Small chair makers still spray their frames by hand, standing in solvent fumes, and the film varies from one sprayer to the next. Our start-up has workshops waiting for first units, and then expects to deliver 50 a year. They need a six-axis spray painting robot with its own chair carousel. One frame is sprayed while finished ones flash off and new ones are loaded. An experienced sprayer teaches the job by leading the gun by hand.

The machine is bolted to a booth's concrete floor. Cables and compressed air at 7 to 8 bar arrive along the floor. Paint and gun air come in hoses from a fixed point 2,750 mm above the floor, 560 mm behind and 740 mm to the right of the robot's centre. Overspray settles on everything.

The maker has a machine builder's usual shop and suppliers: turning, milling, gear cutting, sheet work, welding, heat treatment, forging, several kinds of casting, moulding, thermoforming, printing, rubber parts, coating and electronics.

| Target | Limit |
|---|---|
| Payload at the tool flange | 3 kg |
| Reach, upright axis to wrist | 1,929 mm |
| Speed, main axes / wrist axes | 120 / 540 °/s |
| Path repeats within | ±2 mm |
| Load at each chair station | 25 kg |
| Chair legs, centre to centre | front 320–460 mm, rear 250–350 mm, front to rear 380–420 mm |
| Middle of the chair being sprayed to the middle of any other | at least 2.5 m |
| Circle round the robot's foot and the turning, loaded carousel | at most 4.6 m across |
| Next chair in place | within 4 s |
| Half turn of the chair at the gun | within 1.2 s |
| Mass | at most 1,000 kg |
| Supply | 3 × 400 V, 4 kW |
| Atmosphere | explosive, zone 1, IEC 60079 |

**Design reasoning**

**1. Put the arm in the middle of the chairs**

The chairs must stand 2.5 m apart inside a 4.6 m circle. With the arm beside a three-place carousel, that spacing needs a 1.44 m radius. A fixture sweeps 0.415 m, so the carousel is 3.7 m across. A 0.93 m foot beside it makes 4.65 m, before any clearance. So the arm stands at the centre.

The spindles lie at √(1,600² + 353²) = 1,638 mm. Three stations are then 2.84 m apart, with one place each for spraying, flashing off and loading. A fourth would have no task of its own, and would need a radius of at least 2.5 / √2 = 1.77 m. Each beam passes 353 mm beside the centre.

**2. Turn the chair without a wire on the carousel**

A motor on each beam would need three motors and a sliding contact in solvent vapour. I keep one rotator in the fixed foot. Each beam has a root shaft ending in a fork, which rides astride a fixed ring and so locks its table. At the gun the ring has a gap, where the fork slides onto the rotator's tongue. A duplex 08B chain, 16 to 48 teeth, runs out to the table. The drive's 20 N m and 870°/s become 60 N m and 290°/s.

The carousel turns on a 486 mm slewing ring. An 80:1 gearmotor with a 17-tooth pinion in 85 inner teeth gives 400:1.

**3. Link lengths, and the elbow's motor at the shoulder**

The upper arm is 900 mm; elbow to wrist is 1,100 mm. With the upper arm 70° forward and the forearm line 10° below level, reach is 900 sin 70° + 1,100 cos 10° = 1,929 mm.

A reducer and motor at the elbow would weigh 16 kg and, with the upper arm 70° forward, add 16 × 9.81 × 0.846 = 133 N m at the shoulder. Instead both drives sit in the turret. The right one turns a 200 mm crank, and a rod takes the motion to the elbow. At the end of travel the crank stands 32° to the rod, so 840 N m peak gives 840 / (0.2 × sin 32°) = 7.9 kN. A crash at full speed puts an estimated 23 kN on the crank's buffer, 98 mm from the axis; that gives the rod at most 21 kN. The 40 × 40 × 3 aluminium tube has 431 mm², hence 49 MPa.

**4. Let air carry the weight**

I estimate 315 N m of weight on J2, more than its motor's rated torque. A counterweight at 300 mm would be 107 kg. A 100 mm air cylinder with a 20 mm rod pulls 7,540 mm² × 0.48 MPa = 3.6 kN on an 88 mm lever: 318 N m. An 80 mm cylinder gives J3 about 105 N m. The remainder, about 20 N m, is what the sprayer feels besides friction. If air fails, each brake holds 3.2 × 147.5 = 472 N m.

**5. Drives for each axis**

| Axis | Needs | Has |
|---|---|---|
| J1 | about 118 kg m² at full reach | 840 N m peak: 120°/s in 0.3 s |
| J2, J3 | about 20 N m after balance, plus acceleration | 2.4 × 147.5 × 0.8 = 283 N m rated, 840 peak |
| J4 | 3 kg at 360 mm: 10.6 N m, plus about 2 for the wrist; about 15.5 in poses where it also bears J5's reaction | 17 rated, 19 peak |
| J5 | 3 kg at 342 mm: 10.1 N m, plus the wrist beyond it, and up to 0.9 of J6's reaction if the load is off the flange's axis | 11 rated, 16 peak |
| J6 | 3 kg at 30 mm: 0.9 N m | 7 rated, 10 peak |

J1 to J3 each have a 750 W servo, a belt of 36 to 90 teeth and a hollow 59:1 cycloidal reducer, J1's of a larger size. 120°/s is 2,950 rpm at the motor. The reducers' own taper rollers carry the links, and cables pass through the bores of J1's and J2's.

**6. A slim wrist, driven from the elbow**

Three 2.3 kg gearmotors at the wrist would add 6.9 × 9.81 × 1.1 = 74 N m to J3 and stand in the spray. They lie in the elbow housing. Three 16 mm carbon-cord belts of 8 mm pitch run through the 100 mm forearm to nested shafts and mitre gears. J4's peak pull is 19 / 0.0318 = 597 N. With 25:1 gearboxes, 28.4:1 overall, the motor's 0.64 N m would give J4 0.64 × 28.4 × 0.8 = 14.5 N m, 1 N m less than it needs. So all three have 32:1, which is 36.4:1 overall and gives 18.6 N m; J4's drive is limited to 17, a tenth above the need. 540°/s is then 3,270 rpm, within the motors' 5,000.

Shims set the mitre backlash to 0.06 mm. On J5 that is 0.06 / 25.5 × 409 = 1 mm at the nozzle, a quarter of the permitted 4 mm band.

**7. Structure and crash loads**

- Foot and turret are welded, mainly from S235; the 20 mm carousel disc is S355.
- The beams are 140 × 100 × 4 tube. 25 kg at 1,580 mm from the post bends the beam itself by 0.5 mm.
- The upper arm is a cast A356 box, 130 × 120 with 6 mm walls. A full-speed crash puts an estimated 31 kN on J2's polyurethane buffer. Its line of force passes 98 mm from the axis: 3.0 kN m, or about 27 MPa at the arm's root.

**8. Solvent vapour, cables and hoses**

Ordinary servos are usable if clean air surrounds them. 150 l/min enters at the wrist head and returns through forearm, elbow and conduit to the turret and foot. Power waits 12 minutes, or 1,800 litres. Moulded gaiters close the slots that the balancers' rods pass through. Rubber wipers over them, and a lip seal under the carousel's disc, keep overspray out; their life in paint is to be tested. Only intrinsically safe sensors are live before the 12 minutes are up.

Two harnesses rise through J1: one for power, signals and air, and one for the intrinsically safe sensors. The wrist's leads part at plugs in the turret, so belts can be changed. The gun's hoses hang in a loop beside the upper arm, then slide through an eye on a 215 mm stay, so that they swing round the wrist and don't wind on it.

**Making, at 50 a year**

- Plate and sheet: laser-cut (the 25 mm flange plate under J1 by plasma), and bent, rolled or welded where needed. Foot, turret, neck and crank are stress relieved before their seats are milled, since welding would pull the seats out of true.
- Upper arm, elbow housing, wrist head and two wrist housings: sand-cast A356. Robot base: sand-cast iron. Patterns suit this volume, and cores make the hollow ways.
- Shafts, pins and cartridges: turned, except J6's spindle and idler, which are cut from ground shafting. Elbow pin, rod pin, J5's shafts and the carousel pinion are 42CrMo4.
- Shoulder and elbow covers: vacuum-formed ABS, painted against thinners.
- Bought: motors, reducers, slewing ring, bearings, seals, belts, chains, mitre gears, cylinders, buffers, gun.

**Assembly and service**

1. Fit the slewing ring and lock ring to the foot; close its pan; level and anchor it.
2. Lower on the disc with root shafts; add beams, drums and chains.
3. Bolt down the base, then J1's reducer on its flange plate.
4. Slide both foot drives in through their side windows. They leave the same way, with the machine standing.
5. Add neck and turret, then shoulder reducers, crank, balancers, upper arm, rod and elbow.
6. Build the wrist on the bench; fit forearm, wrist and belts. Draw the motors back to tension them.
7. Lay harnesses, close covers, fit gun, hoses and fixtures.

**Check against the brief**

| Target | Verdict |
|---|---|
| Payload | Not fully shown. For holding with its centre on the flange's axis, up to 265 mm ahead, J4 needs up to 15.5 N m against 17 rated, and J5 10.1 plus the wrist beyond it against 11. The wrist's weight must be worked out from its pieces, and a drive's limit raised, with belt and gears to suit, if it falls short; the supplier must still confirm J4's belt for its load; fast moves to be tested |
| Reach | Met, 1,929 mm |
| Speeds | Met for each axis alone; J3, J5 and J6 must slow down where another axis's turn adds to their motor's |
| Repeatability | To be tested |
| Station load | Met by the beam: 25 kg × 9.81 × 1.58 m = 387 N m adds 6.5 MPa, against S235's 235; whole station to be tested |
| Chair legs | Met: front 280–520, rear 220–400, depth about 345–440 mm |
| Chair spacing | Met, 2.84 m |
| Swept circle | Met, 4.13 m with the chain fully tensioned |
| Next chair | Met by calculation: about 3.5 s at 500 N m with 25 kg on each beam |
| Half turn | About 0.9 s estimated; to be tested |
| Mass | Met: the pieces with chairs and gun add up to about 910 kg; the 820 kg specified is too low and must be corrected |
| Supply | To be tested; the motors' shaft ratings alone total 4.0 kW, so they must not all run at full load together |
| Zone 1 | Certification to be tested |
| Leading by hand | To be tested; reducer friction is unknown. The sprayer also needs an enabling switch, fit for zone 1, that stops arm and carousel when let go or clenched; it has still to be designed in |

Weak spots, and the work that each needs:

- With all wrist axes at full turns together, the hoses would twist an estimated 680°, against about 510° for long life. A paint hose that fails there would spray solvent under pressure, so the controller limits the combined turn of J4 to J6 to keep the twist within 510°, at the cost of some wrist poses. The twist is still to be measured on the hoses, and the limit set by it, before release.
- The wrist belts' rating needs the supplier's confirmation: J4's for a steady 17 / 0.0318 = 535 N, and above all if J4's and J5's peaks add.
- The wrist can rise to 1,088 + 900 + 1,100 sin 60° = 2,941 mm, above the hose point, and the gun can reach about 2.4 m from the centre. Each booth gets its own software limits. As chairs are loaded 1.64 m from the centre during spraying, these limits are safety-rated, as are the encoders of J1 to J6, and keep arm and gun away from the loader; they are set and tested in each booth before anyone loads there. Each machine is also to come with an interlocked gate, its lock fit for zone 1, for the booth's fence at the loading place. It unlocks only when the carousel stands. The carousel's drive then stays cut and its brake on until the gate is shut and a button outside, in sight of the loading place, is pressed. Gate, lock and button aren't in the model yet, nor is the safe standstill monitor that the carousel needs, as its encoder isn't safety-rated.
- A full-speed crash on J2 or J3 costs a buffer sleeve, or the rod's two pads, and a new zero setting; after one on J3 the rod's bearings must be checked too.

design.py (build123d, millimetres) builds the pieces and their assembly, and ends with product, the parts list, where each made piece names the folder of its shop programs. Part 1 of 6:

FILE: design.py
"""Six-axis spray painting robot, 3 kg, 1929 mm reach, on a three-beam chair carousel."""

from functools import cache
from math import acos, asin, atan2, cos, degrees, hypot, pi, radians, sin, sqrt, tan

from build123d import *


# ---- Pose
LEAN = 17.5  # upper arm, back from upright
DIP = 23  # forearm tube, below level
NOD = 10  # gun, below the forearm's line
HEADING = 194  # first beam
TABLE_TURNS = (-22, -52, -45)

# ---- Skeleton
MOUNT_Z = 304  # the arm's mounting face
SHOULDER_HEIGHT = 784
UPPER_ARM = 900
FOREARM = 1089
FOREARM_RISE = 155  # tube above the elbow pivot
CRANK = 200
WRIST_SIDE, WRIST_DROP, WRIST_NOSE = 113, 114, 77
BEAM_REACH, BEAM_OFFSET = 1600, 353

# ---- Fits and threads
SLIP, SNUG, END_PLAY, LEAD_IN = 0.04, 0.02, 0.1, 0.5  # play of a spigot, of a keyed hub, and along a shaft
K5, N7, G6 = 0.01, -0.02, -0.01  # one ring of each ball bearing is pressed and the other slides; they are sealed and have C3 clearance
CAST_FILLET = 3
PITCH = {3: 0.5, 4: 0.7, 5: 0.8, 6: 1, 8: 1.25, 10: 1.5, 12: 1.75, 16: 2}
CLEAR = {3: 3.4, 4: 4.5, 5: 5.5, 6: 6.6, 8: 9, 10: 11, 12: 13.5, 16: 17.5}
KEYS = {10: (3, 3, 1.8), 16: (5, 5, 3), 19: (6, 6, 3.5), 20: (6, 6, 3.5), 22: (6, 4, 2.5), 32: (10, 8, 5)}  # shaft: width, height, seat; the hollow 22 has a low key
HUB_KEYWAYS = {3: 1.4, 5: 2.3, 6: 2.8, 10: 3.3}  # width: depth, DIN 6885
ZERO_PIN = 6 + SNUG  # a 6 mm pin through two such holes sets a main axis to zero


def polar(r, angle):
    return r * cos(radians(angle)), r * sin(radians(angle))


def circle_of(d, count, start=0):
    return [polar(d / 2, start + 360 * k / count) for k in range(count)]


def corners(x, y):
    return [(x, y), (-x, y), (-x, -y), (x, -y)]


def shifted(points, x, y, turn=0):
    c, s = polar(1, turn)
    return [(x + u * c - v * s, y + u * s + v * c) for u, v in points]


# ---- Foot
PAD, PAD_T, STUD_L = 120, 20, 75
STUDS = corners(375, 375)
FLOOR_ANCHORS, ANCHOR_ROOM = [(30, -30), (-30, 30)], 34  # M12, drilled and tightened through the sole
SOLE_Z, SOLE_T, EARS = 28, 12, 870
FOOT_AF, FOOT_WALL, FOOT_BEND, FOOT_SEAM = 930, 5, 8, 150
FOOT_TOP, TOP_T = 280, 20
PAN_AF, PAN_T = 900, 2
PAN_SCREWS = [p for k in range(8) for p in shifted([(PAN_AF / 2 - 14, y) for y in (-120, 0, 120)], 0, 0, 45 * k)]
WALL_Z = SOLE_Z + SOLE_T
TOP_Z = FOOT_TOP - TOP_T
PANEL_W, PANEL_H, PANEL_T, PANEL_Z = 360, 190, 4, 148
PANEL_SCREWS = corners(170, 85) + [(0, 85), (0, -85)]
SOCKETS = [(-75, 36), (75, 36), (-75, -36), (75, -36)]  # arm power, carousel power, arm signals, carousel signals
SOCKET_CUTOUT, SOCKET_BACK, SOCKET_SCREWS = (82, 35), 8, corners(51.5, 16)  # bulkhead housing of size 16B, EN 175301-801
AIR_INLETS = [(0, 40), (0, -40)]  # balance air, purge air
INTERLOCK_SOCKET, FOOT_RELIEF_AT = (142, 0), (-100, 110)
SERVICE_W, SERVICE_SILL, SERVICE_LID = 220, 58, (260, 234, 161)  # each drive is let down and drawn out through its window; the lid's width, height and level
SERVICE_SCREWS = [(x, z) for z in (TOP_Z + TOP_T / 2, 51) for x in (-120, -40, 40, 120)] + [(-120, 161), (120, 161)]
CENTRE_D, CENTRE_HOLE, NOTCH_D, NOTCH_DEPTH = 312, 90, 84, 25
BASE_BOLTS, BASE_DOWELS = [polar(115, a) for a in range(-140, 141, 40)], [polar(115, a) for a in (-80, 80)]
BRIDGE_SPAN, BRIDGE_H, BRIDGE_D, BRIDGE_BEND, BRIDGE_ASIDE = 270, 90, 10, 25, 16
PANEL_BRIDGE_X = 235
TAB_T, TAB_REACH = 3, 28
SENSOR_AT = polar(432, 45)

# ---- Carousel and rotator drives
RING_OD, RING_RACE, RING_H, RING_STEP = 486, 414, 56, 10
RING_MODULE, RING_TEETH, PINION_TEETH = 4, 85, 17
RING_OUTER_BOLTS, RING_INNER_BOLTS = circle_of(456, 12, 15), circle_of(380, 12, 15)
PINION_X = -RING_MODULE * (RING_TEETH - PINION_TEETH) / 2
PINION_Z, PINION_HUB, PINION_HUB_D, PINION_H, PINION_BORE = 273, 16, 56, 52, 32
DISC_D, DISC_T, DISC_HOLE = 900, 20, 335
SEAT_SINK, SEAT_PLAY, SEAT_INSIDE = 2, 0.1, 406  # the milled seats that carry and centre the slewing ring
RING_Z = FOOT_TOP - SEAT_SINK
DISC_Z = RING_Z + RING_H - SEAT_SINK
DISC_TOP = DISC_Z + DISC_T
FOOT_COLLAR_D, FOOT_COLLAR_T, FOOT_COLLAR_H = 898, 3, 45
CHAIN_PITCH, ROLLER, CHAIN_ROWS, CHAIN_PLATE = 12.7, 8.5, 13.9, 11.8  # ISO 606 08B
ROOT_SPROCKET, TIP_SPROCKET = 16, 48
# Each root shaft ends in a fork that rides astride a fixed ring, which locks its table. At the gun the ring has a gap, and there the fork slides
# onto the rotator's tongue: only that table turns. The carousel moves on when the tongue is in line again, at every 60 degrees of the table.
ROOT_R, ROOT_SPIGOT = 357, 62
ROOT_X = -sqrt(ROOT_R**2 - BEAM_OFFSET**2)
CLAW_Z, CLAW_D, CLAW_BACK, CLAW_HUB, CLAW_HUB_D, CLAW_DEPTH, CLAW_PLAY = 300, 110, 8, 30, 50, 17, 0.15
TONGUE_Z, TONGUE_D, TONGUE_H, TONGUE_SCREW, TONGUE_ZERO = 265, 108, 12, 7, 24
LOBE_X, LOBE_R = 40, 14  # the tongue bears in the fork with two lobes; their play is 0.23 degrees at the table
TRACK_R = hypot(ROOT_R, LOBE_X)
LOCK_RING_T, LOCK_RING_GAP = 12, 9.2  # degrees each side of the tongue
LOCK_RING_SCREWS = [polar(TRACK_R, a) for a in range(16, 345, 41)]
ROOT_BEARINGS = (342, 425)
ROOT_SCREWS = circle_of(84, 3)
CHAIN_Z = 472

# ---- Beams and fixtures
BEAM_W, BEAM_H, BEAM_WALL, BEAM_R = 140, 100, 4, 8
BEAM_Z, BEAM_BACK, BEAM_END = 428, -120, 1475
PLATE_T = 12
POST_X = BEAM_BACK + BEAM_W / 2
POST_Z = DISC_TOP + PLATE_T
ROOT_HOLE = 106
BEAM_BOLTS = [(45, -52), (45, 52), (-145, 52), (-145, -40)]
BEAM_DOWELS = [(48, 0), (-148, 6)]
LID_T = 3
LID_SCREWS = [(y, z) for y in (-45, 45) for z in (378, 412)]
SHOE_X, SHOE_PINCH, SHOE_R, SHOE_L, SHOE_H = 1415, 45, 150, 120, 40
SHOE_GAP = CHAIN_PLATE / 2 + END_PLAY
SHOE_SCREWS = [(0, -10), (0, 10)]
GLIDE_X, GLIDE_Y, GLIDE_L, GLIDE_W, GLIDE_H = 690, 38, 1300, 30, 25  # under each strand of the chain
GLIDE_SCREWS = [(x, 0) for x in (-330, 330)]
DRUM_D, DRUM_Z, DRUM_TOP, DRUM_SEAT = 176, 432, 503, 110
DRUM_BEARINGS = (438, 480)
DRUM_SCREWS = circle_of(140, 4, 45)
AXLE_TRAVEL = ((-2, 0), (12, 0))  # to tension the chain
JACK_X, JACK_LUG, AXLE_COLLAR_D, AXLE_COLLAR_H = -55, 20, 40, 18
FRAME_Z, FRAME_T, FRAME_L, FRAME_W, FRAME_RIM = 580, 10, 560, 620, 14
TABLE_SPIGOT, TABLE_DOWEL = 30, (0, 26)
TRAY, TRAY_T = 210, 3
TRAY_TRAVEL, SPINE = 60, 40  # each way, for other chairs
RAIL_W, RAIL_GUIDE = 36, (60, 12, 8)
FRONT_LEGS, REAR_LEGS = [(215, -200), (215, 200)], [(-200, -150), (-200, 150)]
RAIL_X = REAR_LEGS[0][0]
RAIL_GUIDES = [(RAIL_X + 15, s * ((SPINE + RAIL_GUIDE[1]) / 2 + 0.3)) for s in (-1, 1)]
PEG_Z, PEG_D, PEG_H = 628, 32, 75
SPIKE_H, SPIKE_BITE = 11, 1

# ---- Base and J1
BASE_H, BASE_FLOOR, BASE_SKIRT, BASE_D, BASE_TOP_D = 175, 45, 66, 470, 385
BASE_WINDOW = (84, 50, 116)  # width, height, level
DUCT_D, KEY_HOLE = 108, RING_INNER_BOLTS[1]  # the cable duct; a key reaches each disc screw in turn through a window
FLANGE_T, FLANGE_HOLE, BASE_MOUTH = 25, 80, 300
FLANGE_BOLTS, FLANGE_DOWELS = circle_of(345, 12, 15), circle_of(345, 2, 90)
DOWEL_FLOAT, DOWEL_SLOT_DEPTH = 1.5, 11
SKIRT_HOLES = circle_of(432, 4, 45)  # they hold the casting on the mill
J1_Z = MOUNT_Z + BASE_H + FLANGE_T
NECK_D, NECK_GAP = 270, 8
NECK_FLANGE_D, NECK_FLANGE_T, NECK_SCREWS = 340, 12, circle_of(310, 10)
NECK_SPIGOT, NECK_SINK, NECK_DOWEL = 334, 1.5, (116, 0)
# J1's stop takes the arm at full reach and speed, 260 J, in 23 mm of a buffer's length, with 23 kN
WAIST_STOP_R, WAIST_STOP_D, WAIST_STOP_L, WAIST_STOP_SPIGOT, WAIST_STOP_FLAT, WAIST_LOBE = 200, 66, 79, 50, 20, 42
J1_BUFFER_D, J1_BUFFER_L, J1_BUFFER_Z, WAIST_ZERO = 63, 80, 47, 68
BUFFER_TURN = degrees(asin((WAIST_STOP_FLAT + J1_BUFFER_L) / WAIST_STOP_R))  # from the post to the buffer's face, which lies on a radius
DOG_W, DOG_ROOT, DOG_T, DOG_TIP = 18, 58, 25, 205
DOG_TURN = 180 - 121.5 - BUFFER_TURN
# Hollow cycloidal reducers, 59:1, heights from the output face
BIG = dict(pilot=110, output=180, spigot=210, flange=250, seat=40, back=70, case=100, hub=110, end=128, bore=79,
           output_bolts=circle_of(150, 8), case_bolts=circle_of(232, 8, 22.5), hub_bolts=circle_of(95, 4))
SMALL = dict(pilot=70, output=120, spigot=150, flange=185, seat=23, back=47, case=85, hub=75, end=96, bore=49,
             output_bolts=circle_of(95, 6), case_bolts=circle_of(168, 8, 22.5), hub_bolts=circle_of(62, 4))
PILOT_H, REDUCTION = 4, 59
# Toothed belts: the cord's and the back's height over a pulley's teeth, and the thickness of its flanges
MAIN_BELT = dict(profile="AT5", pitch=5, cord=0.6, back=1.6, flange=0.8, pulley="toothed pulley")
WRIST_BELT = dict(profile="8MGT", pitch=8, cord=0.8, back=2.2, flange=1.2, pulley="hard anodised toothed pulley")
MOTOR_TEETH, INPUT_TEETH, PULLEY_W = 36, 90, 28
J1_CENTRES, J2_CENTRES, MOTOR_SLANT = 187.6, 314.6, 28  # belts of 700 and 950
MOTOR_AT = polar(J2_CENTRES, MOTOR_SLANT - 90)
MOTOR_PLATE_T, MOTOR_BOLTS, PLATE_BOLTS, TENSION_TRAVEL = 8, circle_of(90, 4, 45), corners(62, 30), 3
SERVO, BRAKED_SERVO = 115, 150  # lengths, 80 frame
# Servo gearmotors; those in the foot are right-angle ones, with the motor's axis at a level below the flange
CAROUSEL_DRIVE = dict(flange=130, plate=12, bolts=corners(55, 55), m=8, pilot=90, gear=(115, 130), level=88, motor=(80, 128), shaft=(PINION_BORE, 65), key=(38, 50))
ROTATOR_DRIVE = dict(flange=130, plate=12, bolts=corners(55, 55), m=8, pilot=110, gear=(80, 100), level=68, motor=(60, 135), shaft=(19, 32), key=(17.5, 25))
WRIST_DRIVE = dict(flange=62, plate=12, bolts=circle_of(70, 4), m=5, pilot=50, gear=(60, 58), motor=(60, 98), shaft=(16, 70), key=(40, 56))

# ---- Turret: x and height from J2, widths from the middle plane
J2_Z = MOUNT_Z + SHOULDER_HEIGHT
PEAR = [(0, 0, 176), (-100, -264, 200), (-205, -385, 95), (205, -385, 95), (100, -264, 200)]
DECK, DECK_T, DECK_HALF, DECK_SINK, DECK_HOLE = -480, 20, 205, 5, 130
DECK_DRAINS = corners(170, 70)
DECK_TOP = J2_Z + DECK + DECK_T
SHELL_T, SHELL_HALF, RIM_T, RIM_W = 8, 238, 12, 34
SLOT_HALF, CHEEK_T, SLOT_FLOOR, FLOOR_T = 115, 20, -208, 10
TURRET_HALF = SHELL_HALF + RIM_T
CHEEK_OUT = SLOT_HALF + CHEEK_T
OUTPUT_FACE, CHEEK_SINK = 110, 2
LIFTING_POINTS = [(-66, 114), (66, 114)]  # plugged; four M16 swivel hoist rings of 1500 kg go here, inside the cheeks, and lift the whole machine
FOAM_T, GASKET_T = 3, 2  # as cut, and squeezed by a third
COVER_T, COVER_DEPTH = 3, 85.5
SLOT_LID_T, WIPER_T, GAITER_T = 2, 1, 1.2
SLOT_SCREWS = [(x, y) for x in (-190, -108, -25) for y in (-105, 105)] + [(-218, -50), (-218, 50), (-7, -45), (-7, 79)]
ANCHOR = (-185, -437)  # J3's piston rod stays clear of the crank pin through the buffer's whole stroke
ANCHOR_WAY = degrees(atan2(ANCHOR[1], ANCHOR[0]))
BALANCER_PLANE, LEVER_T, LEVER_R = 79, 20, 88
LEVER_FACE = OUTPUT_FACE - LEVER_T
CRANK_PIN_R, OUTPUT_SINK, KEY_WAY_D = SMALL["output_bolts"][0][0], 10, 17
# J3's balancer pulls on a journal that one of the crank's screws draws tight. That screw comes out through the input pulley; the journal then lifts off with the rod's eye, beside the arm.
JOURNAL_D, JOURNAL_L, JOURNAL_HEAD, JOURNAL_FOOT, JOURNAL_FLATS, JOURNAL_RELIEF = 20, 19, 3, 3, 17, 0.3  # only its end seats in the crank
J2_CYLINDER = dict(bore=100, stroke=80, square=113, eye=41, length=151, pin=16)  # ISO 21287
J3_CYLINDER = dict(bore=80, stroke=100, square=96, eye=36, length=154, pin=JOURNAL_D)  # ISO 21287
CUFF_D, CUFF_L, CUFF_WALL, CUFF_BEAD = 30, 12, 2, 2  # a band behind a bead clips each gaiter to its barrel's nose; the rod slides through it untouched
GAITER_MOUTH, GAITER_FOLDS, FOLD_DEPTH, FOLD_WALL = (-138, -32), 3, 18, 1
STOP_D, BUFFER_D, BUFFER_H, BUFFER_SHORE = 35, 70, 20, 95  # a welded post and its polyurethane sleeve
LEVER_HUB, LEVER_L, LEVER_END, CRANK_END, STOP_R = 65, 150, 22, 30, 140
LEVER_ZERO, CRANK_ZERO = polar(135, ANCHOR_WAY + 8), 135  # with the upper arm upright, and the forearm level


def stop_turn(length, end):
    """The angle from a lever's middle line to the buffer that its flank touches."""
    return degrees(acos((LEVER_HUB - end) / length) - acos((LEVER_HUB + BUFFER_D / 2) / STOP_R))


J2_BUFFERS = [polar(STOP_R, ANCHOR_WAY + s * (71 + stop_turn(LEVER_L, LEVER_END))) for s in (-1, 1)]
CRANK_BUFFERS = [polar(STOP_R, 180 + s * (turn + stop_turn(CRANK, CRANK_END))) for s, turn in ((-1, 130), (1, 52.5))]
TIE_POST, TIE_POST_D, TIE_POST_L = (30, -205), 16, 160  # the wrist's leads pass behind J2's gaiter to their plugs under it
BRACKET_OUT, BRACKET_T = 205, 2
WRIST_PLUGS = [(-13, -76, 44, 10.5), (-13, -50, 17, 8)]  # power and signals: place from the tie post, cut-out
PURGE_UNION = (0, -30)
REGULATOR_AT, REGULATOR_SCREWS = (-140, -205), [(-44, 0), (44, 0)]
TURRET_BOARD = (70, -190)
RELIEF_AT, RELIEF_BACK = (190, -345), 40

# ---- Upper arm: x rearward, y along it, z to the left
ARM_ROWS = [(0, 65, 60), (730, 65, 60), (790, 65, 80), (905, 38.5, 80)]  # height, half depth, half width
ARM_WALL, ARM_CORNER, ARM_HUB_D, ARM_BACK, ARM_SEAT, ARM_PILOT = 6, 12, 150, -61, 64, 3
FORK_R, FORK_HALF, FORK_GAP, FORK_ROOT, FORK_BORE, FORK_LEAD_IN = 40, 82, 48, 745, 40, 19
ARM_CAP_SCREWS, ARM_CAP_T, ARM_MOUTH, ARM_NECK_D, ARM_BORE = circle_of(134, 6), 2.5, 118, 130, 50
OVAL_Y, OVAL_L, OVAL_W = 575, 156, 86
CLAMP_Y, CLAMP_BOSS, CLAMP_SCREWS = 380, 48, [(-14, 0), (14, 0)]
BEND_R, BEND_MOUTH, BEND_SCREWS = 46, 66, circle_of(84, 2, 30)  # the conduit's end in the hub
# J3 ends 1 degree past its range: downward the rod lies on two pads, upward the elbow's lug meets a sleeve in the fork
ROD_PADS, ROD_PAD_H, ROD_PAD_SCREWS = (230, 700), 18, [(0, -36), (0, 36)]
FORK_STOP, FORK_STOP_D, FORK_STOP_L, FORK_BUFFER = (28, 773), 20, 140, (45, 88)
ROD, ROD_WALL, ROD_CORNER, EYE_R, EYE_SHANK, CRANK_BORE = 40, 3, 4, 28, 50, 30
ROD_SEAT = dict(d=42 + N7, half=12, shoulder=36, groove=44.5, width=2)  # two 6004 and a DIN 472 circlip
ELBOW_SEAT = dict(d=52 + N7, half=40, shoulder=46, groove=55, width=2.15)  # two 6205 and a DIN 472 circlip

# ---- Elbow and forearm
ELBOW_OUTLINE = [(95, FOREARM_RISE, 110), (-115, FOREARM_RISE + 80, 30), (-115, FOREARM_RISE - 80, 30)]
ELBOW_HALF, ELBOW_FRONT, ELBOW_DRAFT, LUG_HALF, WEB, WEB_FACE = 90, 150, 1.1, 45, 31, 40
DEEP_COVER, FLAT_COVER, ELBOW_NOSE, ROD_GAP = 116, 58, 156, 24
LUG_BOSSES, LUG_BORE, MOTOR_PAD = ((0, 70), (CRANK, 38)), 24, (282, 96)
WRIST_MOTORS, WRIST_TRAVEL = (-67, 25, 117), (-9, 3)  # forward the belts pass over the pulleys' flanges, rearward they are tensioned
WASHER_SEAT, WASHER_SEAT_W = WEB + 2, 21  # the motors' washers and button heads lie sunk in the web, clear of the pulleys and belts
PILOT_FLOOR, SHAFT_WAY = WEB_FACE - 4.2, 24  # the motors' pilots shift in blind slots, whose floors carry the washers; only shaft and key go through
WRIST_BELT_W, BELT_PLAY, SMALL_TEETH, LARGE_TEETH, BELT_WAY, BELT_WAY_H = 16, 1.2, 22, 25, 64, 72
PULLEY_FLANGE = WRIST_BELT["flange"]
WRIST_PULLEY_W, RIM_STAKE = WRIST_BELT_W + BELT_PLAY + 2 * PULLEY_FLANGE, 0.5
BELT_PLANES = (WRIST_PULLEY_W + RIM_STAKE + 0.4, 0, -WRIST_PULLEY_W - 1 - SLIP)
ELBOW_BOARD, WEB_UNION, HARNESS_POST, HARNESS_POST_L, HARNESS_D = (-26, 226), (-105, 222), (-25, 170), 85, 18
PIPE_D, PIPE_BORE, PIPE_AT, PIPE_ENDS, JET_FACE = 8, 6, (10, 38.5), (137, FOREARM - 50), 128  # it leads the purge air past the belts into the wrist head
WEB_VENTS, WEB_VENT_D = [(135, FOREARM_RISE + s * 65) for s in (-1, 1)], 22
GLAND_X, GLAND_Z, GLAND_HOLE, GLAND_SEAL, COVER_DRAFT = -26, 143, 40.5, 1.6, 3
TUBE_D, TUBE_WALL, TUBE_START, TUBE_SPIGOT = 100, 4, 200, 96
ROOT_FLANGE_BOLTS = circle_of(138, 8, 22.5)
HEAD_NECK, COLLAR_D, COLLAR_STOP, COLLAR_SCREW = 58, 108, 24, 12
TUBE_L = FOREARM - HEAD_NECK - COLLAR_STOP - TUBE_START
HATCH_AT, HATCH_L, HATCH_ARC, HATCH_T, HATCH_CORNER, HATCH_REACH, HATCH_W = 605, 180, 100, 2, 6, 50, 50
HATCH_SCREWS = [(a, z) for a in (-40, 40) for z in (-80, 80)]

# ---- Wrist
HEAD_D, HEAD_NECK_D, HEAD_HALF, HEAD_ROOM, HEAD_LID_T = 104, 103, 52, 84, 3
HEAD_LID_SCREWS, RETAINER_SCREWS, J4_PULLEY_SCREWS = circle_of(94, 6, 30), circle_of(92, 6), circle_of(43.5, 6)
J4_RING, J4_SHOULDER, J5_RING, J5_SHOULDER, WRIST_SEAL = (50, 80, 13), 73, (50, 66, 8), 60, (55, 63, 5)
J4_RING_Z, RETAINER_T, HEAD_SPIGOT = 35, 8, TUBE_SPIGOT - 0.14
CLAMP_GAP = 0.3  # under the J5 cartridge's flange, so that its screws squeeze the roller ring
RETAINER_Z = J4_RING_Z + J4_RING[2]
BEND_1 = dict(d=88, leg=48, room=62, spigot=72, bolts=circle_of(81, 8, 22.5), lid=37.5)
BEND_2 = dict(d=70, leg=38, room=44, spigot=48, bolts=circle_of(62, 8, 22.5), lid=29)
MITRE, MITRE_LID_T, SPIGOT_H, WRIST_FLANGE_T = 5, 2, 3, 5
MITRE_MODULE, GEAR_SEAT, GEAR_BACK, GEAR_NOSE = 1.5, 25, 38, 11  # from the apex
THRUST_FACE = GEAR_SEAT - 1 - SLIP
SHIM, MITRE_BACKLASH = 0.3, 0.06  # a shim behind each gear is picked to give this backlash
CLAMP_DISC_SCREWS, NOSE_SCREWS = circle_of(40, 4, 45), circle_of(49, 6)
NOSE_END, NOSE_CAP_T = 57, 6
TOOL_D, TOOL_SPIGOT, TOOL_BOLTS = 42, 20, circle_of(30, 6)
GUN_ARM_L, GUN_ARM_D, GUN_FLAT, SCREW_FLAT, GUN_SCREWS = 265, 16, 4, 6, (225, 252)

# ---- Gun hoses
HOSE_FEED = (560, 740, 2750)  # under the booth's ceiling
CLIP_RISE, CLIP_SCREW, CLIP_POST = 14, 11, 15
ELBOW_CLIP_WAYS, ELBOW_CLIP_TURNS, ELBOW_CLIP_Z, GUN_CLIP_Z = (122, 82), (35, 70), 56, 72  # round the housing's front corner and its back; each is turned on its post
# The stay holds the hoses' eye beside the gun's sweep about J4 and under its sweep about J5, so that they swing round the wrist and don't wind on it
STAY_Z, STAY_DROOP, STAY_L, STAY_D, STAY_SINK = 390, 24, 215, 20, 3
EYE_M, EYE_BORE, EYE_SHANK_L = 12, 30, 20  # DIN 580

# ---- Encoder board
BOARD_L, BOARD_W, BOARD_T, STANDOFF_H = 90, 40, 1.6, 10
BOARD_HOLES = corners(40, 15)


# ======== Frames
def facing(z, x):
    return Location(Plane((0, 0, 0), x, z))


HERE, FLIP = Location(), Rot(180, 0, 0)
ALONG_X, ALONG_Y = facing((1, 0, 0), (0, 1, 0)), facing((0, 1, 0), (-1, 0, 0))
PANEL = Pos(FOOT_AF / 2, 0, PANEL_Z) * ALONG_X
FOOT_RELIEF = Rot(0, 0, 45) * Pos(FOOT_AF / 2, *FOOT_RELIEF_AT) * ALONG_X
CAROUSEL_MOTOR = Pos(PINION_X, 0, TOP_Z)
DISC = Rot(0, 0, HEADING)
STATIONS = [Rot(0, 0, 120 * k) * Pos(0, -BEAM_OFFSET) for k in range(3)]
BEAMS = [DISC * s for s in STATIONS]
SPINDLES = [b * Pos(BEAM_REACH, 0) for b in BEAMS]
TABLES = [Pos(s.position) * Rot(0, 0, a) for s, a in zip(SPINDLES, TABLE_TURNS)]
ROOTS = [b * Pos(ROOT_X, 0) for b in BEAMS]
ROOT_WAYS = [degrees(atan2(r.position.Y, r.position.X)) for r in ROOTS]
CLAWS = [Pos(r.position) * Rot(0, 0, a + 90) for r, a in zip(ROOTS, ROOT_WAYS)]
ROTATOR_AT = polar(ROOT_R, ROOT_WAYS[0])
ROTATOR_MOTOR = Pos(*ROTATOR_AT, TOP_Z) * Rot(0, 0, 90)
SERVICE = [side * Pos(FOOT_AF / 2, 0) * ALONG_X for side in (Rot(0, 0, 180), Pos(ROTATOR_AT[0], 0) * Rot(0, 0, 90))]
WAIST = Pos(0, 0, J1_Z)
WAIST_STOP = WAIST * Pos(-WAIST_STOP_R, 0)
BUFFER_SEATS = [Rot(0, 0, s * (90 - BUFFER_TURN)) * Pos(WAIST_STOP_FLAT, 0, J1_BUFFER_Z) * ALONG_X for s in (-1, 1)]
J1_MOTOR = Pos(0, J1_CENTRES, J1_Z + BIG["end"] + PULLEY_W + MOTOR_PLATE_T) * FLIP
HALVES = [HERE, Rot(0, 0, 180)]
LEFT, RIGHT = SIDES = [h * Pos(0, 0, J2_Z) * Rot(90, 0, 0) for h in HALVES]
REDUCERS = [s * Pos(0, 0, OUTPUT_FACE) for s in SIDES]
SIDE_INPUTS = [r * Rot(0, 0, -DIP) for r in REDUCERS]
SIDE_MOTORS = [r * Pos(*MOTOR_AT, SMALL["end"] - MOTOR_PLATE_T) * Rot(0, 0, 180 + MOTOR_SLANT) for r in REDUCERS]
MAIN_MOTORS = [J1_MOTOR, *SIDE_MOTORS]
SIDE_CASES = [m * Rot(0, 0, -90) for m in SIDE_MOTORS]
SHORT_SPACER = J1_MOTOR.position.Z - MOTOR_PLATE_T - DECK_TOP
LONG_SPACER = OUTPUT_FACE + SMALL["end"] - MOTOR_PLATE_T - CHEEK_OUT
REGULATORS = [h * Pos(*REGULATOR_AT, DECK_TOP) for h in HALVES]
ARM = LEFT * Rot(0, 0, -LEAN)
CRANK_AT = RIGHT * Rot(0, 0, 180 - DIP)
BALANCER_PINS = [polar(LEVER_R, ANCHOR_WAY - LEAN), polar(CRANK_PIN_R, 180 - DIP)]
BALANCER_SPANS = [hypot(x - ANCHOR[0], y - ANCHOR[1]) for x, y in BALANCER_PINS]
BALANCER_WAYS = [degrees(atan2(y - ANCHOR[1], x - ANCHOR[0])) for x, y in BALANCER_PINS]
BALANCERS = [s * Pos(*ANCHOR, BALANCER_PLANE) * Rot(0, 0, a) for s, a in zip(SIDES, BALANCER_WAYS)]
NOSES = [Pos(size["eye"] + size["length"], 0) * ALONG_X for size in (J2_CYLINDER, J3_CYLINDER)]
NOSE_AT = [shifted([polar(nose.position.X, a)], ANCHOR[0], ANCHOR[1] - SLOT_FLOOR)[0] for nose, a in zip(NOSES, BALANCER_WAYS)]
CUFF = Pos(NOSE_AT[0][0], -BALANCER_PLANE, NOSE_AT[0][1]) * Rot(0, 90 - sum(BALANCER_WAYS) / 2, 0)
GAITERS = [h * Pos(x - NOSE_AT[0][0], 0, J2_Z + SLOT_FLOOR) for h, (x, _) in zip(HALVES, NOSE_AT)]
ROD_AT = LEFT * Pos(*polar(CRANK, DIP)) * Rot(0, 0, -LEAN)
ROD_EYES = [ROD_AT, ROD_AT * Pos(0, UPPER_ARM) * Rot(0, 0, 180)]
ELBOW = ARM * Pos(0, UPPER_ARM) * Rot(0, 0, LEAN + DIP)
FORWARD = Pos(0, FOREARM_RISE) * facing((-1, 0, 0), (0, 1, 0))
TUBE_AT = ELBOW * FORWARD * Pos(0, 0, TUBE_START)
PURGE_JET = ELBOW * FORWARD * Pos(*PIPE_AT, JET_FACE) * FLIP
WRIST_DRIVES = [ELBOW * Pos(x, FOREARM_RISE, WEB_FACE) * Rot(0, 180, 0) for x in WRIST_MOTORS]
GLAND_LEVEL = GLAND_Z - ELBOW_HALF - GASKET_T
GLAND_SEAT = Pos(GLAND_X, FOREARM_RISE - 92 + GLAND_LEVEL * tan(radians(COVER_DRAFT)), GLAND_LEVEL) * Rot(90 - COVER_DRAFT, 0, 0)
ELBOW_SIDES = [ELBOW * Pos(0, 0, ELBOW_HALF), ELBOW * Pos(0, 2 * FOREARM_RISE, -ELBOW_HALF) * FLIP]
GLAND = ELBOW_SIDES[0] * Pos(0, 0, GASKET_T) * GLAND_SEAT
BOARDS = [Pos(*TURRET_BOARD, DECK_TOP + STANDOFF_H), ELBOW * Pos(*ELBOW_BOARD, WEB_FACE - 2 + STANDOFF_H) * Rot(0, 0, 180)]
UP, DOWN, TO_LEFT, TO_RIGHT, FRONT, REAR = [0, 0, 1], [0, 0, -1], [0, -1, 0], [0, 1, 0], [-1, 0, 0], [1, 0, 0]
FOOT_BAR, DECK_BAR = TOP_Z - BRIDGE_H, DECK_TOP + BRIDGE_H
TIE_TABS = [Pos(at) * facing(side, along) * Pos(0, 0, BRIDGE_D / 2) for at, side, along in (
    *(((PANEL_BRIDGE_X, y, FOOT_BAR), DOWN, REAR) for y in (-45, 45, 100)),
    ((-BRIDGE_ASIDE, 0, FOOT_BAR), REAR, UP), ((-BRIDGE_ASIDE, 100, FOOT_BAR), DOWN, REAR), ((-BRIDGE_ASIDE, 24, FOOT_BAR), REAR, UP),
    ((0, BRIDGE_ASIDE, DECK_BAR), TO_LEFT, UP), ((40, BRIDGE_ASIDE, DECK_BAR), UP, TO_LEFT), ((0, BRIDGE_ASIDE, DECK_BAR), TO_RIGHT, UP))]
TIE_TABS += [Pos((LEFT * Pos(*TIE_POST, CHEEK_OUT + TIE_POST_L - 10)).position) * facing(FRONT, UP) * Pos(0, 0, TIE_POST_D / 2)]
BRACKET = LEFT * Pos(*TIE_POST, BRACKET_OUT)
UNIONS = [BRACKET * Pos(*PURGE_UNION, BRACKET_T), ELBOW * Pos(*WEB_UNION, WEB_FACE - 2)]
FOOT_EARTH, DECK_EARTH, ARM_EARTH, ELBOW_EARTH = (120, -60), (-15, -215), (0, 530), (70, 232)
EARTHS = [Pos(*FOOT_EARTH, TOP_Z) * FLIP, Pos(*DECK_EARTH, DECK_TOP) * Rot(0, 0, 90), ARM * Pos(*ARM_EARTH, ARM_WALL - ARM_ROWS[0][2]) * Rot(0, 0, -90),
          ELBOW * Pos(*ELBOW_EARTH, WEB_FACE - 2) * Rot(0, 0, 180), PANEL * FLIP]
ELBOW_CLIP_SEATS = [Pos(x, y) * Rot(0, 0, a) * Pos(r, 0) * Rot(0, 90 - s * ELBOW_DRAFT, 0) * Pos(-s * ELBOW_CLIP_Z, 0) for (x, y, r), a, s in zip(ELBOW_OUTLINE[1::-1], ELBOW_CLIP_WAYS, (1, -1))]
GUN_CLIP_SEAT = Pos(-GUN_ARM_D / 2, 0, GUN_CLIP_Z) * Rot(0, 0, 180) * ALONG_X
STAY_SEAT = Pos(0, 0, STAY_Z) * Rot(0, 0, -90 - STAY_DROOP) * ALONG_X * Pos(0, 0, TUBE_D / 2)
HEAD = ELBOW * Pos(-FOREARM, FOREARM_RISE)
COLLAR = HEAD * Pos(HEAD_NECK, 0) * ALONG_X
J4 = HEAD * Rot(0, 0, NOD)
J4_GEARS = J4 * Pos(0, 0, WRIST_SIDE) * FLIP
J5 = J4 * Pos(0, 0, WRIST_SIDE) * facing((0, -1, 0), (0, 0, -1))
J5_LOWER = J5 * Pos(0, 0, WRIST_DROP) * FLIP
J6 = J4 * Pos(0, -WRIST_DROP, WRIST_SIDE) * facing((-1, 0, 0), (0, 1, 0))
TOOL = J6 * Pos(0, 0, WRIST_NOSE)
HOSE_CLIPS = [seat * Pos(0, 0, CLIP_POST) for seat in (*(ELBOW * seat * Rot(0, 0, turn) for seat, turn in zip(ELBOW_CLIP_SEATS, ELBOW_CLIP_TURNS)), TOOL * GUN_CLIP_SEAT)]
MITRE_FACE = facing((-1, 0, -1), (-1, 0, 1)) * Pos(0, 0, MITRE)


# ======== Outlines and features
def wrapped(circles, grow=0):
    """The outline drawn taut round circles (x, y, r), anticlockwise; a negative r makes a hollow."""
    rounds = [(Vector(x, y), r + grow) for x, y, r in circles]
    lines = []
    for (p, r), (q, s) in zip(rounds, rounds[1:] + rounds[:1]):
        way = atan2((q - p).Y, (q - p).X) - acos((r - s) / (q - p).length)
        lines.append((p + Vector(cos(way), sin(way)) * r, q + Vector(cos(way), sin(way)) * s))
    edges = []
    for (a, b), (c, _) in zip(lines, lines[1:] + lines[:1]):
        edges += [Edge.make_line(a, b), Edge.make_tangent_arc(b, b - a, c)]
    return Face(Wire(edges))


def outline(points):
    return Face(Wire.make_polygon(points))


def oblong(w, h, r, x=0, y=0):
    return wrapped([(x + u, y + v, r) for u, v in corners(w / 2 - r, h / 2 - r)])


def slot(a, b, width):
    return wrapped([(*a, width / 2), (*b, width / 2)])


def octagon(across, r):
    return wrapped([(x, y, r) for x, y in circle_of((across - 2 * r) / cos(pi / 8), 8, 22.5)])


def clipped_square(size, clip):
    return outline([p for k in range(4) for p in shifted([(size / 2, size / 2 - clip), (size / 2 - clip, size / 2)], 0, 0, 90 * k)])


def hexagon(across):
    return outline(circle_of(across / cos(pi / 6), 6))


def boss(face, z0, z1, on=HERE, mode=Mode.ADD):
    extrude(on * Pos(0, 0, z0) * face, z1 - z0, dir=Plane(on).z_dir, mode=mode)


def pocket(face, z0, z1, on=HERE):
    boss(face, z0, z1, on, Mode.SUBTRACT)


def stepped(*steps):
    """Profile points (d, z) of steps (d, from, to)."""
    return [(d, z) for d, *ends in steps for z in ends]


def half_section(profile, edge=0):
    """The face that is revolved; its square outside corners are chamfered by edge."""
    points = [Vector(d / 2, 0, z) for d, z in profile]
    hand = sum(a.cross(b).Y for a, b in zip(points, points[1:] + points[:1]))
    out = []
    for a, b, c in zip(points[-1:] + points, points, points[1:] + points[:1]):
        u, v = b - a, c - b
        if edge and b.X > 0 and abs(u.dot(v)) < 1e-6 and u.cross(v).Y * hand > 0 and min(u.length, v.length) > 2.5 * edge:
            out += [b - u.normalized() * edge, b + v.normalized() * edge]
        else:
            out.append(b)
    return outline(out)


def turned(outside, inside=(), edge=0.5, on=HERE, mode=Mode.ADD):
    """A body of revolution about z; both profiles rise."""
    inside = list(inside) or [(0, outside[0][1]), (0, outside[-1][1])]
    revolve(on * half_section(list(outside) + inside[::-1], edge), Axis.Z.located(on), mode=mode)


def rounds(points, d, z0, z1, on=HERE, mode=Mode.ADD):
    with Locations([on * Pos(x, y, (z0 + z1) / 2) for x, y in points]):
        Cylinder(d / 2, abs(z1 - z0), mode=mode)


def holes(points, d, z0, z1, on=HERE):
    rounds(points, d, z0, z1, on, Mode.SUBTRACT)


CENTRE = [(0, 0)]


def bored(points, profile, face, way, on):
    tool = Solid.revolve(half_section([(d, face + way * z) for d, z in profile]), 360, Axis.Z)
    add([on * Pos(x, y) * tool for x, y in points], mode=Mode.SUBTRACT)


def tapped(points, m, face, to, on=HERE):
    """Blind threads from a face; the tap drill goes two pitches further."""
    core, depth = round(m - PITCH[m] + 0.01, 1), abs(to - face)
    drill = depth + 2 * PITCH[m]
    bored(points, [(0, 0), (m, 0), (m, depth), (core, depth), (core, drill), (0, drill + 0.3 * core)], face, 1 if to > face else -1, on)


def blind(points, d, face, to, on=HERE):
    """Reamed holes that end in the drill's point."""
    bored(points, [(0, 0), (d, 0), (d, abs(to - face)), (0, abs(to - face) + 0.3 * d)], face, 1 if to > face else -1, on)


def fitted(at, d, face, to, on=HERE):
    """A bored fit with its lead-in."""
    bored([at], [(0, 0), (d + 2 * LEAD_IN, 0), (d, LEAD_IN), (d, abs(to - face)), (0, abs(to - face))], face, 1 if to > face else -1, on)


def countersunk(points, m, face, to, on=HERE):
    head = 2.24 * m  # ISO 10642
    bored(points, [(0, 0), (head, 0), (CLEAR[m], (head - CLEAR[m]) / 2), (CLEAR[m], abs(to - face)), (0, abs(to - face))], face, 1 if to > face else -1, on)


def keyseat(shaft, middle, length):
    width, _, depth = KEYS[shaft]  # DIN 6885
    pocket(slot((0, middle - (length - width) / 2), (0, middle + (length - width) / 2), width), shaft / 2 - depth, shaft / 2 + 0.1, ALONG_X)


def keyway_top(shaft):
    return shaft / 2 + HUB_KEYWAYS[KEYS[shaft][0]]


def keyway(shaft, z0, z1):
    half = KEYS[shaft][0] / 2
    pocket(outline([(0, -half), (keyway_top(shaft), -half), (keyway_top(shaft), half), (0, half)]), z0, z1)


def zero_mark(d, z):
    """A drilled dot on a rim; two stand in line when a wrist axis is at zero"""
    bored([(0, z)], [(0, 0), (2, 0), (2, 0.6), (0, 1.2)], d / 2, -1, ALONG_Y)


def toothed(count, flank):
    """A wheel's outline from one flank, given as (radius, degrees from the tooth's middle), root first."""
    tooth = [(r, -a) for r, a in flank] + flank[::-1]
    return outline([polar(r, a + 360 * k / count) for k in range(count) for r, a in tooth])


def involute(module, teeth, backlash, levels):
    """Radius and half angle of a 20 degree tooth at levels, in modules from the pitch circle."""
    pitch, roll = module * teeth / 2, lambda a: tan(a) - a
    base = pitch * cos(radians(20))
    at = lambda r: degrees((pi * module / 2 - backlash) / (2 * pitch) + roll(radians(20)) - roll(acos(min(1, base / r))))
    return [(pitch + k * module, at(pitch + k * module)) for k in levels]


BACKLASH = 0.2


def pinion_outline(module, teeth):
    start = -teeth / 2 * (1 - cos(radians(20)))
    flank = involute(module, teeth, BACKLASH, (-1.25, -1, start, (start + 1) / 2 - 0.1, 1))
    flank = [(r, a + degrees(more * module / r)) for (r, a), more in zip(flank, (0.3, 0.09, 0, 0, 0))]  # the hob's fillet
    edges = []
    for k in range(teeth):
        mid, step = 360 * k / teeth, 360 / teeth
        up, down = ([polar(r, mid + s * a) for r, a in flank] for s in (-1, 1))
        edges += [Edge.make_three_point_arc(*up[:3]), Edge.make_three_point_arc(*up[2:]), Edge.make_line(up[4], down[4]), Edge.make_three_point_arc(*down[:1:-1]),
                  Edge.make_three_point_arc(*down[2::-1]), Edge.make_line(down[0], polar(flank[0][0], mid + step - flank[0][1]))]
    return Face(Wire(edges))


def chain_radius(teeth):
    return CHAIN_PITCH / 2 / sin(pi / teeth)


SPROCKET_TIP = 5


def sprocket_outline(teeth):
    r, seat = chain_radius(teeth), ROLLER / 2 + 0.1
    tip = polar(r + SPROCKET_TIP, 180 / teeth - degrees(0.8 / r))
    side = (r - seat * cos(radians(62)), seat * sin(radians(62)))
    gap = [(tip[0], -tip[1]), (side[0], -side[1]), (r - seat, 0), side, tip]
    gaps = [shifted(gap, 0, 0, 360 * k / teeth) for k in range(teeth)]
    return Face(Wire([e for g, after in zip(gaps, gaps[1:] + gaps[:1])
                      for e in (Edge.make_line(*g[:2]), Edge.make_three_point_arc(*g[1:4]), Edge.make_line(*g[3:]), Edge.make_line(g[4], after[0]))]))


def pulley_radius(teeth, belt=MAIN_BELT):
    return teeth * belt["pitch"] / (2 * pi) - belt["cord"]


PULLEY_GROOVE, PULLEY_LAND, PULLEY_HOB = 1.2, 1, 1.5  # AT5, ISO 17396: the groove's depth; a tooth's width at its tip; the module whose hob gives the 50 degree groove


def pulley_thinning(teeth):
    """How much thinner a pulley's tooth is than the gear's tooth of the same hob."""
    (r, half), = involute(PULLEY_HOB, teeth, 0, [pulley_radius(teeth) / PULLEY_HOB - teeth / 2])
    return (radians(half) - PULLEY_LAND / 2 / r) * PULLEY_HOB * teeth


def pulley_outline(teeth):
    tip = pulley_radius(teeth) / PULLEY_HOB - teeth / 2
    return toothed(teeth, involute(PULLEY_HOB, teeth, pulley_thinning(teeth), (tip - PULLEY_GROOVE / PULLEY_HOB, tip)))


WRIST_GROOVE, WRIST_GROOVE_W, WRIST_FLANK, WRIST_ROOT_R, WRIST_TIP_R = 3.4, 5.4, 15, 2.4, 0.8

def wrist_pulley_outline(teeth):
    r = pulley_radius(teeth, WRIST_BELT)
    mouth = degrees(asin(WRIST_GROOVE_W / 2 / r))
    side, = shifted([polar(WRIST_ROOT_R, 90 + WRIST_FLANK)], r - WRIST_GROOVE + WRIST_ROOT_R, 0)
    groove = [polar(r, -mouth), (side[0], -side[1]), (r - WRIST_GROOVE, 0), side, polar(r, mouth), polar(r, 180 / teeth), polar(r, 360 / teeth - mouth)]
    grooves = [shifted(groove, 0, 0, 360 * k / teeth) for k in range(teeth)]
    face = Face(Wire([e for g in grooves for e in (Edge.make_line(*g[:2]), Edge.make_three_point_arc(*g[1:4]), Edge.make_line(*g[3:5]), Edge.make_three_point_arc(*g[4:]))]))
    return face.fillet_2d(WRIST_TIP_R, [v for v in face.vertices() if hypot(v.X, v.Y) > r - WRIST_TIP_R])


def spaced(face, count, start):
    """Points at even steps round an outline, beginning nearest to start."""
    wire = face.outer_wire()
    first = wire.param_at_point(wire.closest_points(Vertex(*start, 0))[0])
    return [tuple(round(v, 1) for v in wire.position_at((first + k / count) % 1))[:2] for k in range(count)]


COVER_SCREWS = spaced(wrapped(PEAR, -11), 22, (0, 200))
ELBOW_SCREWS = [(x, FOREARM_RISE + s * 101.5) for x in (-112, 35) for s in (-1, 1)] + shifted([polar(101.5, a) for a in (-55, 0, 55)], 95, FOREARM_RISE) + [(-136.5, FOREARM_RISE)]


# ======== Foot
def make_floor_pad():
    with BuildPart() as p:
        boss(oblong(PAD, PAD, 12), 0, PAD_T)
        holes(CENTRE, 16, 0, PAD_T)
        holes(FLOOR_ANCHORS, CLEAR[12], 0, PAD_T)
    return p.part


def make_foot_sole():
    with BuildPart() as p:
        with BuildSketch():
            add(octagon(FOOT_AF + 16, 20))
            RectangleRounded(EARS, EARS, 35)
            add(octagon(FOOT_AF - 90, 40), mode=Mode.SUBTRACT)  # open for the welder
        extrude(amount=SOLE_T)
        holes(STUDS, CLEAR[16], 0, SOLE_T)
        holes([a for k, xy in enumerate(STUDS) for a in shifted(FLOOR_ANCHORS, *xy, 90 * k)], ANCHOR_ROOM, 0, SOLE_T)
        holes(PAN_SCREWS, 5, 0, SOLE_T)
    return p.part


def make_foot_pan():
    with BuildPart() as p:
        boss(octagon(PAN_AF, 40), 0, PAN_T)
        holes(PAN_SCREWS, CLEAR[5], 0, PAN_T)
    return p.part


def plain_wall(side):
    with BuildPart() as p:
        with BuildSketch():
            add(octagon(FOOT_AF, FOOT_BEND + FOOT_WALL))
            add(octagon(FOOT_AF - 2 * FOOT_WALL, FOOT_BEND), mode=Mode.SUBTRACT)
            with Locations((FOOT_SEAM + side * FOOT_AF, 0)):
                Rectangle(2 * FOOT_AF, 2 * FOOT_AF, mode=Mode.INTERSECT)
        extrude(amount=TOP_Z - WALL_Z)
    return p.part


PANEL_WINDOW, SERVICE_WINDOW = (PANEL_W - 40, PANEL_H - 40, 10), (SERVICE_W, 2 * (TOP_Z - SERVICE_SILL), 10)


def make_foot_wall():
    with BuildPart() as p:
        add(plain_wall(-1))
        for face in (Pos(0, 0, -WALL_Z) * s for s in SERVICE):
            pocket(oblong(*SERVICE_WINDOW, 0, TOP_Z), -FOOT_WALL, 0, face)
            holes(SERVICE_SCREWS[4:], 5, -FOOT_WALL, 0, face)
    return p.part


def make_rear_wall():
    face = Pos(0, 0, -WALL_Z) * PANEL
    with BuildPart() as p:
        add(plain_wall(1))
        pocket(oblong(*PANEL_WINDOW), -FOOT_WALL, 0, face)
        holes(PANEL_SCREWS, 5, -FOOT_WALL, 0, face)
        holes(CENTRE, 20.5, -FOOT_WALL, 0, Pos(0, 0, -WALL_Z) * FOOT_RELIEF)
    return p.part


def make_foot_top():
    with BuildPart() as p:
        boss(octagon(FOOT_AF, FOOT_BEND + FOOT_WALL), 0, TOP_T)
        turned(stepped((RING_OD + SEAT_PLAY, TOP_T - SEAT_SINK, TOP_T)), stepped((SEAT_INSIDE, TOP_T - SEAT_SINK, TOP_T)), 0, mode=Mode.SUBTRACT)
        holes(CENTRE, CENTRE_HOLE, 0, TOP_T)
        holes(RING_OUTER_BOLTS, CLEAR[12], 0, TOP_T)
        holes([(PINION_X, 0)], CAROUSEL_DRIVE["pilot"] + 1, 0, TOP_T)  # play to set the mesh; the pinion drops through it
        holes(shifted(CAROUSEL_DRIVE["bolts"], PINION_X, 0), CAROUSEL_DRIVE["m"], 0, TOP_T)
        holes([ROTATOR_AT], ROTATOR_DRIVE["pilot"] + SEAT_PLAY, 0, TOP_T)
        holes(shifted(ROTATOR_DRIVE["bolts"], *ROTATOR_AT), ROTATOR_DRIVE["m"], 0, TOP_T)
        holes([(0, TONGUE_Z + TONGUE_SCREW - TOP_Z)], ZERO_PIN, ROTATOR_AT[1] - FOOT_AF / 2, 0, SERVICE[1])
        for face in SERVICE:
            tapped(shifted(SERVICE_SCREWS[:4], 0, -TOP_Z), 5, 0, -10, face)
        tapped(shifted(LOCK_RING_SCREWS, 0, 0, ROOT_WAYS[0]), 6, TOP_T, TOP_T - 15)
        holes([SENSOR_AT], 12.5, 0, TOP_T)
        tapped([FOOT_EARTH], 5, 0, 8)
    return p.part


def make_foot_collar():
    """With its seal it closes the room under the disc, and keeps overspray from the forks, the lock ring and the slewing ring."""
    with BuildPart() as p:
        with BuildSketch():
            Circle(FOOT_COLLAR_D / 2)
            Circle(FOOT_COLLAR_D / 2 - FOOT_COLLAR_T, mode=Mode.SUBTRACT)
        extrude(amount=FOOT_COLLAR_H)
    return p.part


def make_lock_ring():
    inner, outer = (TRACK_R + s * (LOBE_R - 0.25) for s in (-1, 1))
    ends = [[polar(r, s * a) for r, a in ((outer, LOCK_RING_GAP + 3), (outer - 3, LOCK_RING_GAP), (inner + 3, LOCK_RING_GAP), (inner, LOCK_RING_GAP + 3))] for s in (1, -1)]
    with BuildPart() as p:
        with BuildSketch():
            with BuildLine():
                for end in ends:
                    Polyline(*end)  # tapered, to lead the fork on
                ThreePointArc(ends[0][0], (-outer, 0), ends[1][0])
                ThreePointArc(ends[0][3], (-inner, 0), ends[1][3])
            make_face()
        extrude(amount=LOCK_RING_T, dir=(0, 0, 1))
        countersunk(LOCK_RING_SCREWS, 6, LOCK_RING_T, 0)
    return p.part


TONGUE_TOP = FOOT_TOP + LOCK_RING_T - TONGUE_Z


def tongue_outline(grow=0):
    """Waisted, as the forks pass on an arc."""
    waist = 300
    rise = sqrt((waist + LOBE_R) ** 2 - LOBE_X**2) + 0.05
    return Rot(0, 0, ROOT_WAYS[0]) * wrapped([(LOBE_X, 0, LOBE_R), (0, rise, -waist), (-LOBE_X, 0, LOBE_R), (0, -rise, -waist)], grow)


def make_rotator_tongue():
    shaft = ROTATOR_DRIVE["shaft"][0]
    with BuildPart() as p:
        turned(stepped((TONGUE_D, 0, TONGUE_TOP)), stepped((shaft, 0, TONGUE_TOP)))
        pocket(outline(corners(TONGUE_D, TONGUE_D)) - tongue_outline(), TONGUE_TOP - TONGUE_H, TONGUE_TOP)
        keyway(shaft, 0, TONGUE_TOP)
        holes([(0, TONGUE_SCREW)], 5, 0, TONGUE_D, ALONG_X)
        blind([(0, TONGUE_SCREW)], ZERO_PIN, TONGUE_D / 2, TONGUE_D / 2 - TONGUE_ZERO, ALONG_X)  # a pin through the foot top's edge sets it in line with the lock ring
    return p.part


def make_service_lid():
    width, height, level = SERVICE_LID
    with BuildPart() as p:
        boss(oblong(width, height, 8, 0, level), 0, PANEL_T)
        pocket(slot((0, TONGUE_Z + TONGUE_SCREW), (0, FOOT_TOP + 10), 8), 0, PANEL_T)  # for the rotator's zero pin
        holes(SERVICE_SCREWS, CLEAR[5], 0, PANEL_T)
    return p.part


def make_socket_panel():
    with BuildPart() as p:
        with BuildSketch():
            RectangleRounded(PANEL_W, PANEL_H, 10)
            with Locations(SOCKETS):
                RectangleRounded(*SOCKET_CUTOUT, 3, mode=Mode.SUBTRACT)
        extrude(amount=PANEL_T)
        holes(PANEL_SCREWS, CLEAR[5], 0, PANEL_T)
        holes([s for at in SOCKETS for s in shifted(SOCKET_SCREWS, *at)], 4, 0, PANEL_T)
        holes(AIR_INLETS, 16.5, 0, PANEL_T)
        holes([INTERLOCK_SOCKET], 20.5, 0, PANEL_T)
        holes(CENTRE, 5, 0, PANEL_T)  # earth screw
    return p.part


def make_centre_pad():
    with BuildPart() as p:
        with BuildSketch():
            Circle(CENTRE_D / 2)
            Circle(CENTRE_HOLE / 2, mode=Mode.SUBTRACT)
            add(slot((PINION_X, 0), (-CENTRE_D, 0), NOTCH_D), mode=Mode.SUBTRACT)
        extrude(amount=MOUNT_Z - FOOT_TOP)
        holes(BASE_BOLTS, 12, 0, MOUNT_Z - FOOT_TOP)
        holes(BASE_DOWELS, 10, 0, MOUNT_Z - FOOT_TOP)
    return p.part


def make_tie_bridge():
    half = BRIDGE_SPAN / 2
    with BuildPart() as p:
        with BuildLine(Plane.XZ):
            FilletPolyline((-half, 0), (-half, BRIDGE_H), (half, BRIDGE_H), (half, 0), radius=BRIDGE_BEND)
        with BuildSketch(Pos(-half, 0)):
            Circle(BRIDGE_D / 2)
        sweep()
    return p.part


def make_tie_tab():
    with BuildPart() as p:
        boss(oblong(TAB_REACH + 18, 16, 3, TAB_REACH / 2 + 1), 0, TAB_T)
        for s in (-1, 1):
            pocket(oblong(8, 6, 1, TAB_REACH, s * 8), 0, TAB_T)
    return p.part


def make_carousel_pinion():
    with BuildPart() as p:
        boss(pinion_outline(RING_MODULE, PINION_TEETH), 0, PINION_H)
        turned(stepped((PINION_HUB_D, 0, PINION_HUB), (80, PINION_HUB, PINION_H)), stepped((PINION_BORE, 0, PINION_H)), mode=Mode.INTERSECT)
        keyway(PINION_BORE, 0, PINION_H)
        holes([(0, PINION_HUB / 2)], 6, -PINION_HUB_D / 2, 0, ALONG_X)
    return p.part


# ======== Carousel
def at_stations(points):
    return [tuple((s * Pos(*p)).position)[:2] for s in STATIONS for p in points]


HOME_FLAG = shifted([SENSOR_AT], 0, 0, -HEADING)


def make_carousel_disc():
    with BuildPart() as p:
        with BuildSketch():
            Circle(DISC_D / 2)
            Circle(DISC_HOLE / 2, mode=Mode.SUBTRACT)
        extrude(amount=DISC_T)
        holes(RING_INNER_BOLTS, CLEAR[12], 0, DISC_T)
        holes(CENTRE, RING_RACE + SEAT_PLAY, 0, SEAT_SINK)
        holes(at_stations([(ROOT_X, 0)]), ROOT_SPIGOT + SEAT_PLAY, 0, DISC_T)
        holes(at_stations(shifted(ROOT_SCREWS, ROOT_X, 0)) + HOME_FLAG, 8, 0, DISC_T)
        holes(at_stations(BEAM_BOLTS), 12, 0, DISC_T)
        holes(at_stations(BEAM_DOWELS), 10, 0, DISC_T)
    return p.part


def plain_fork():
    with BuildPart() as p:
        turned(stepped((CLAW_D, -CLAW_DEPTH, CLAW_BACK), (CLAW_HUB_D, CLAW_BACK, CLAW_HUB)), stepped((20, -CLAW_DEPTH, CLAW_HUB)))
    return p.part
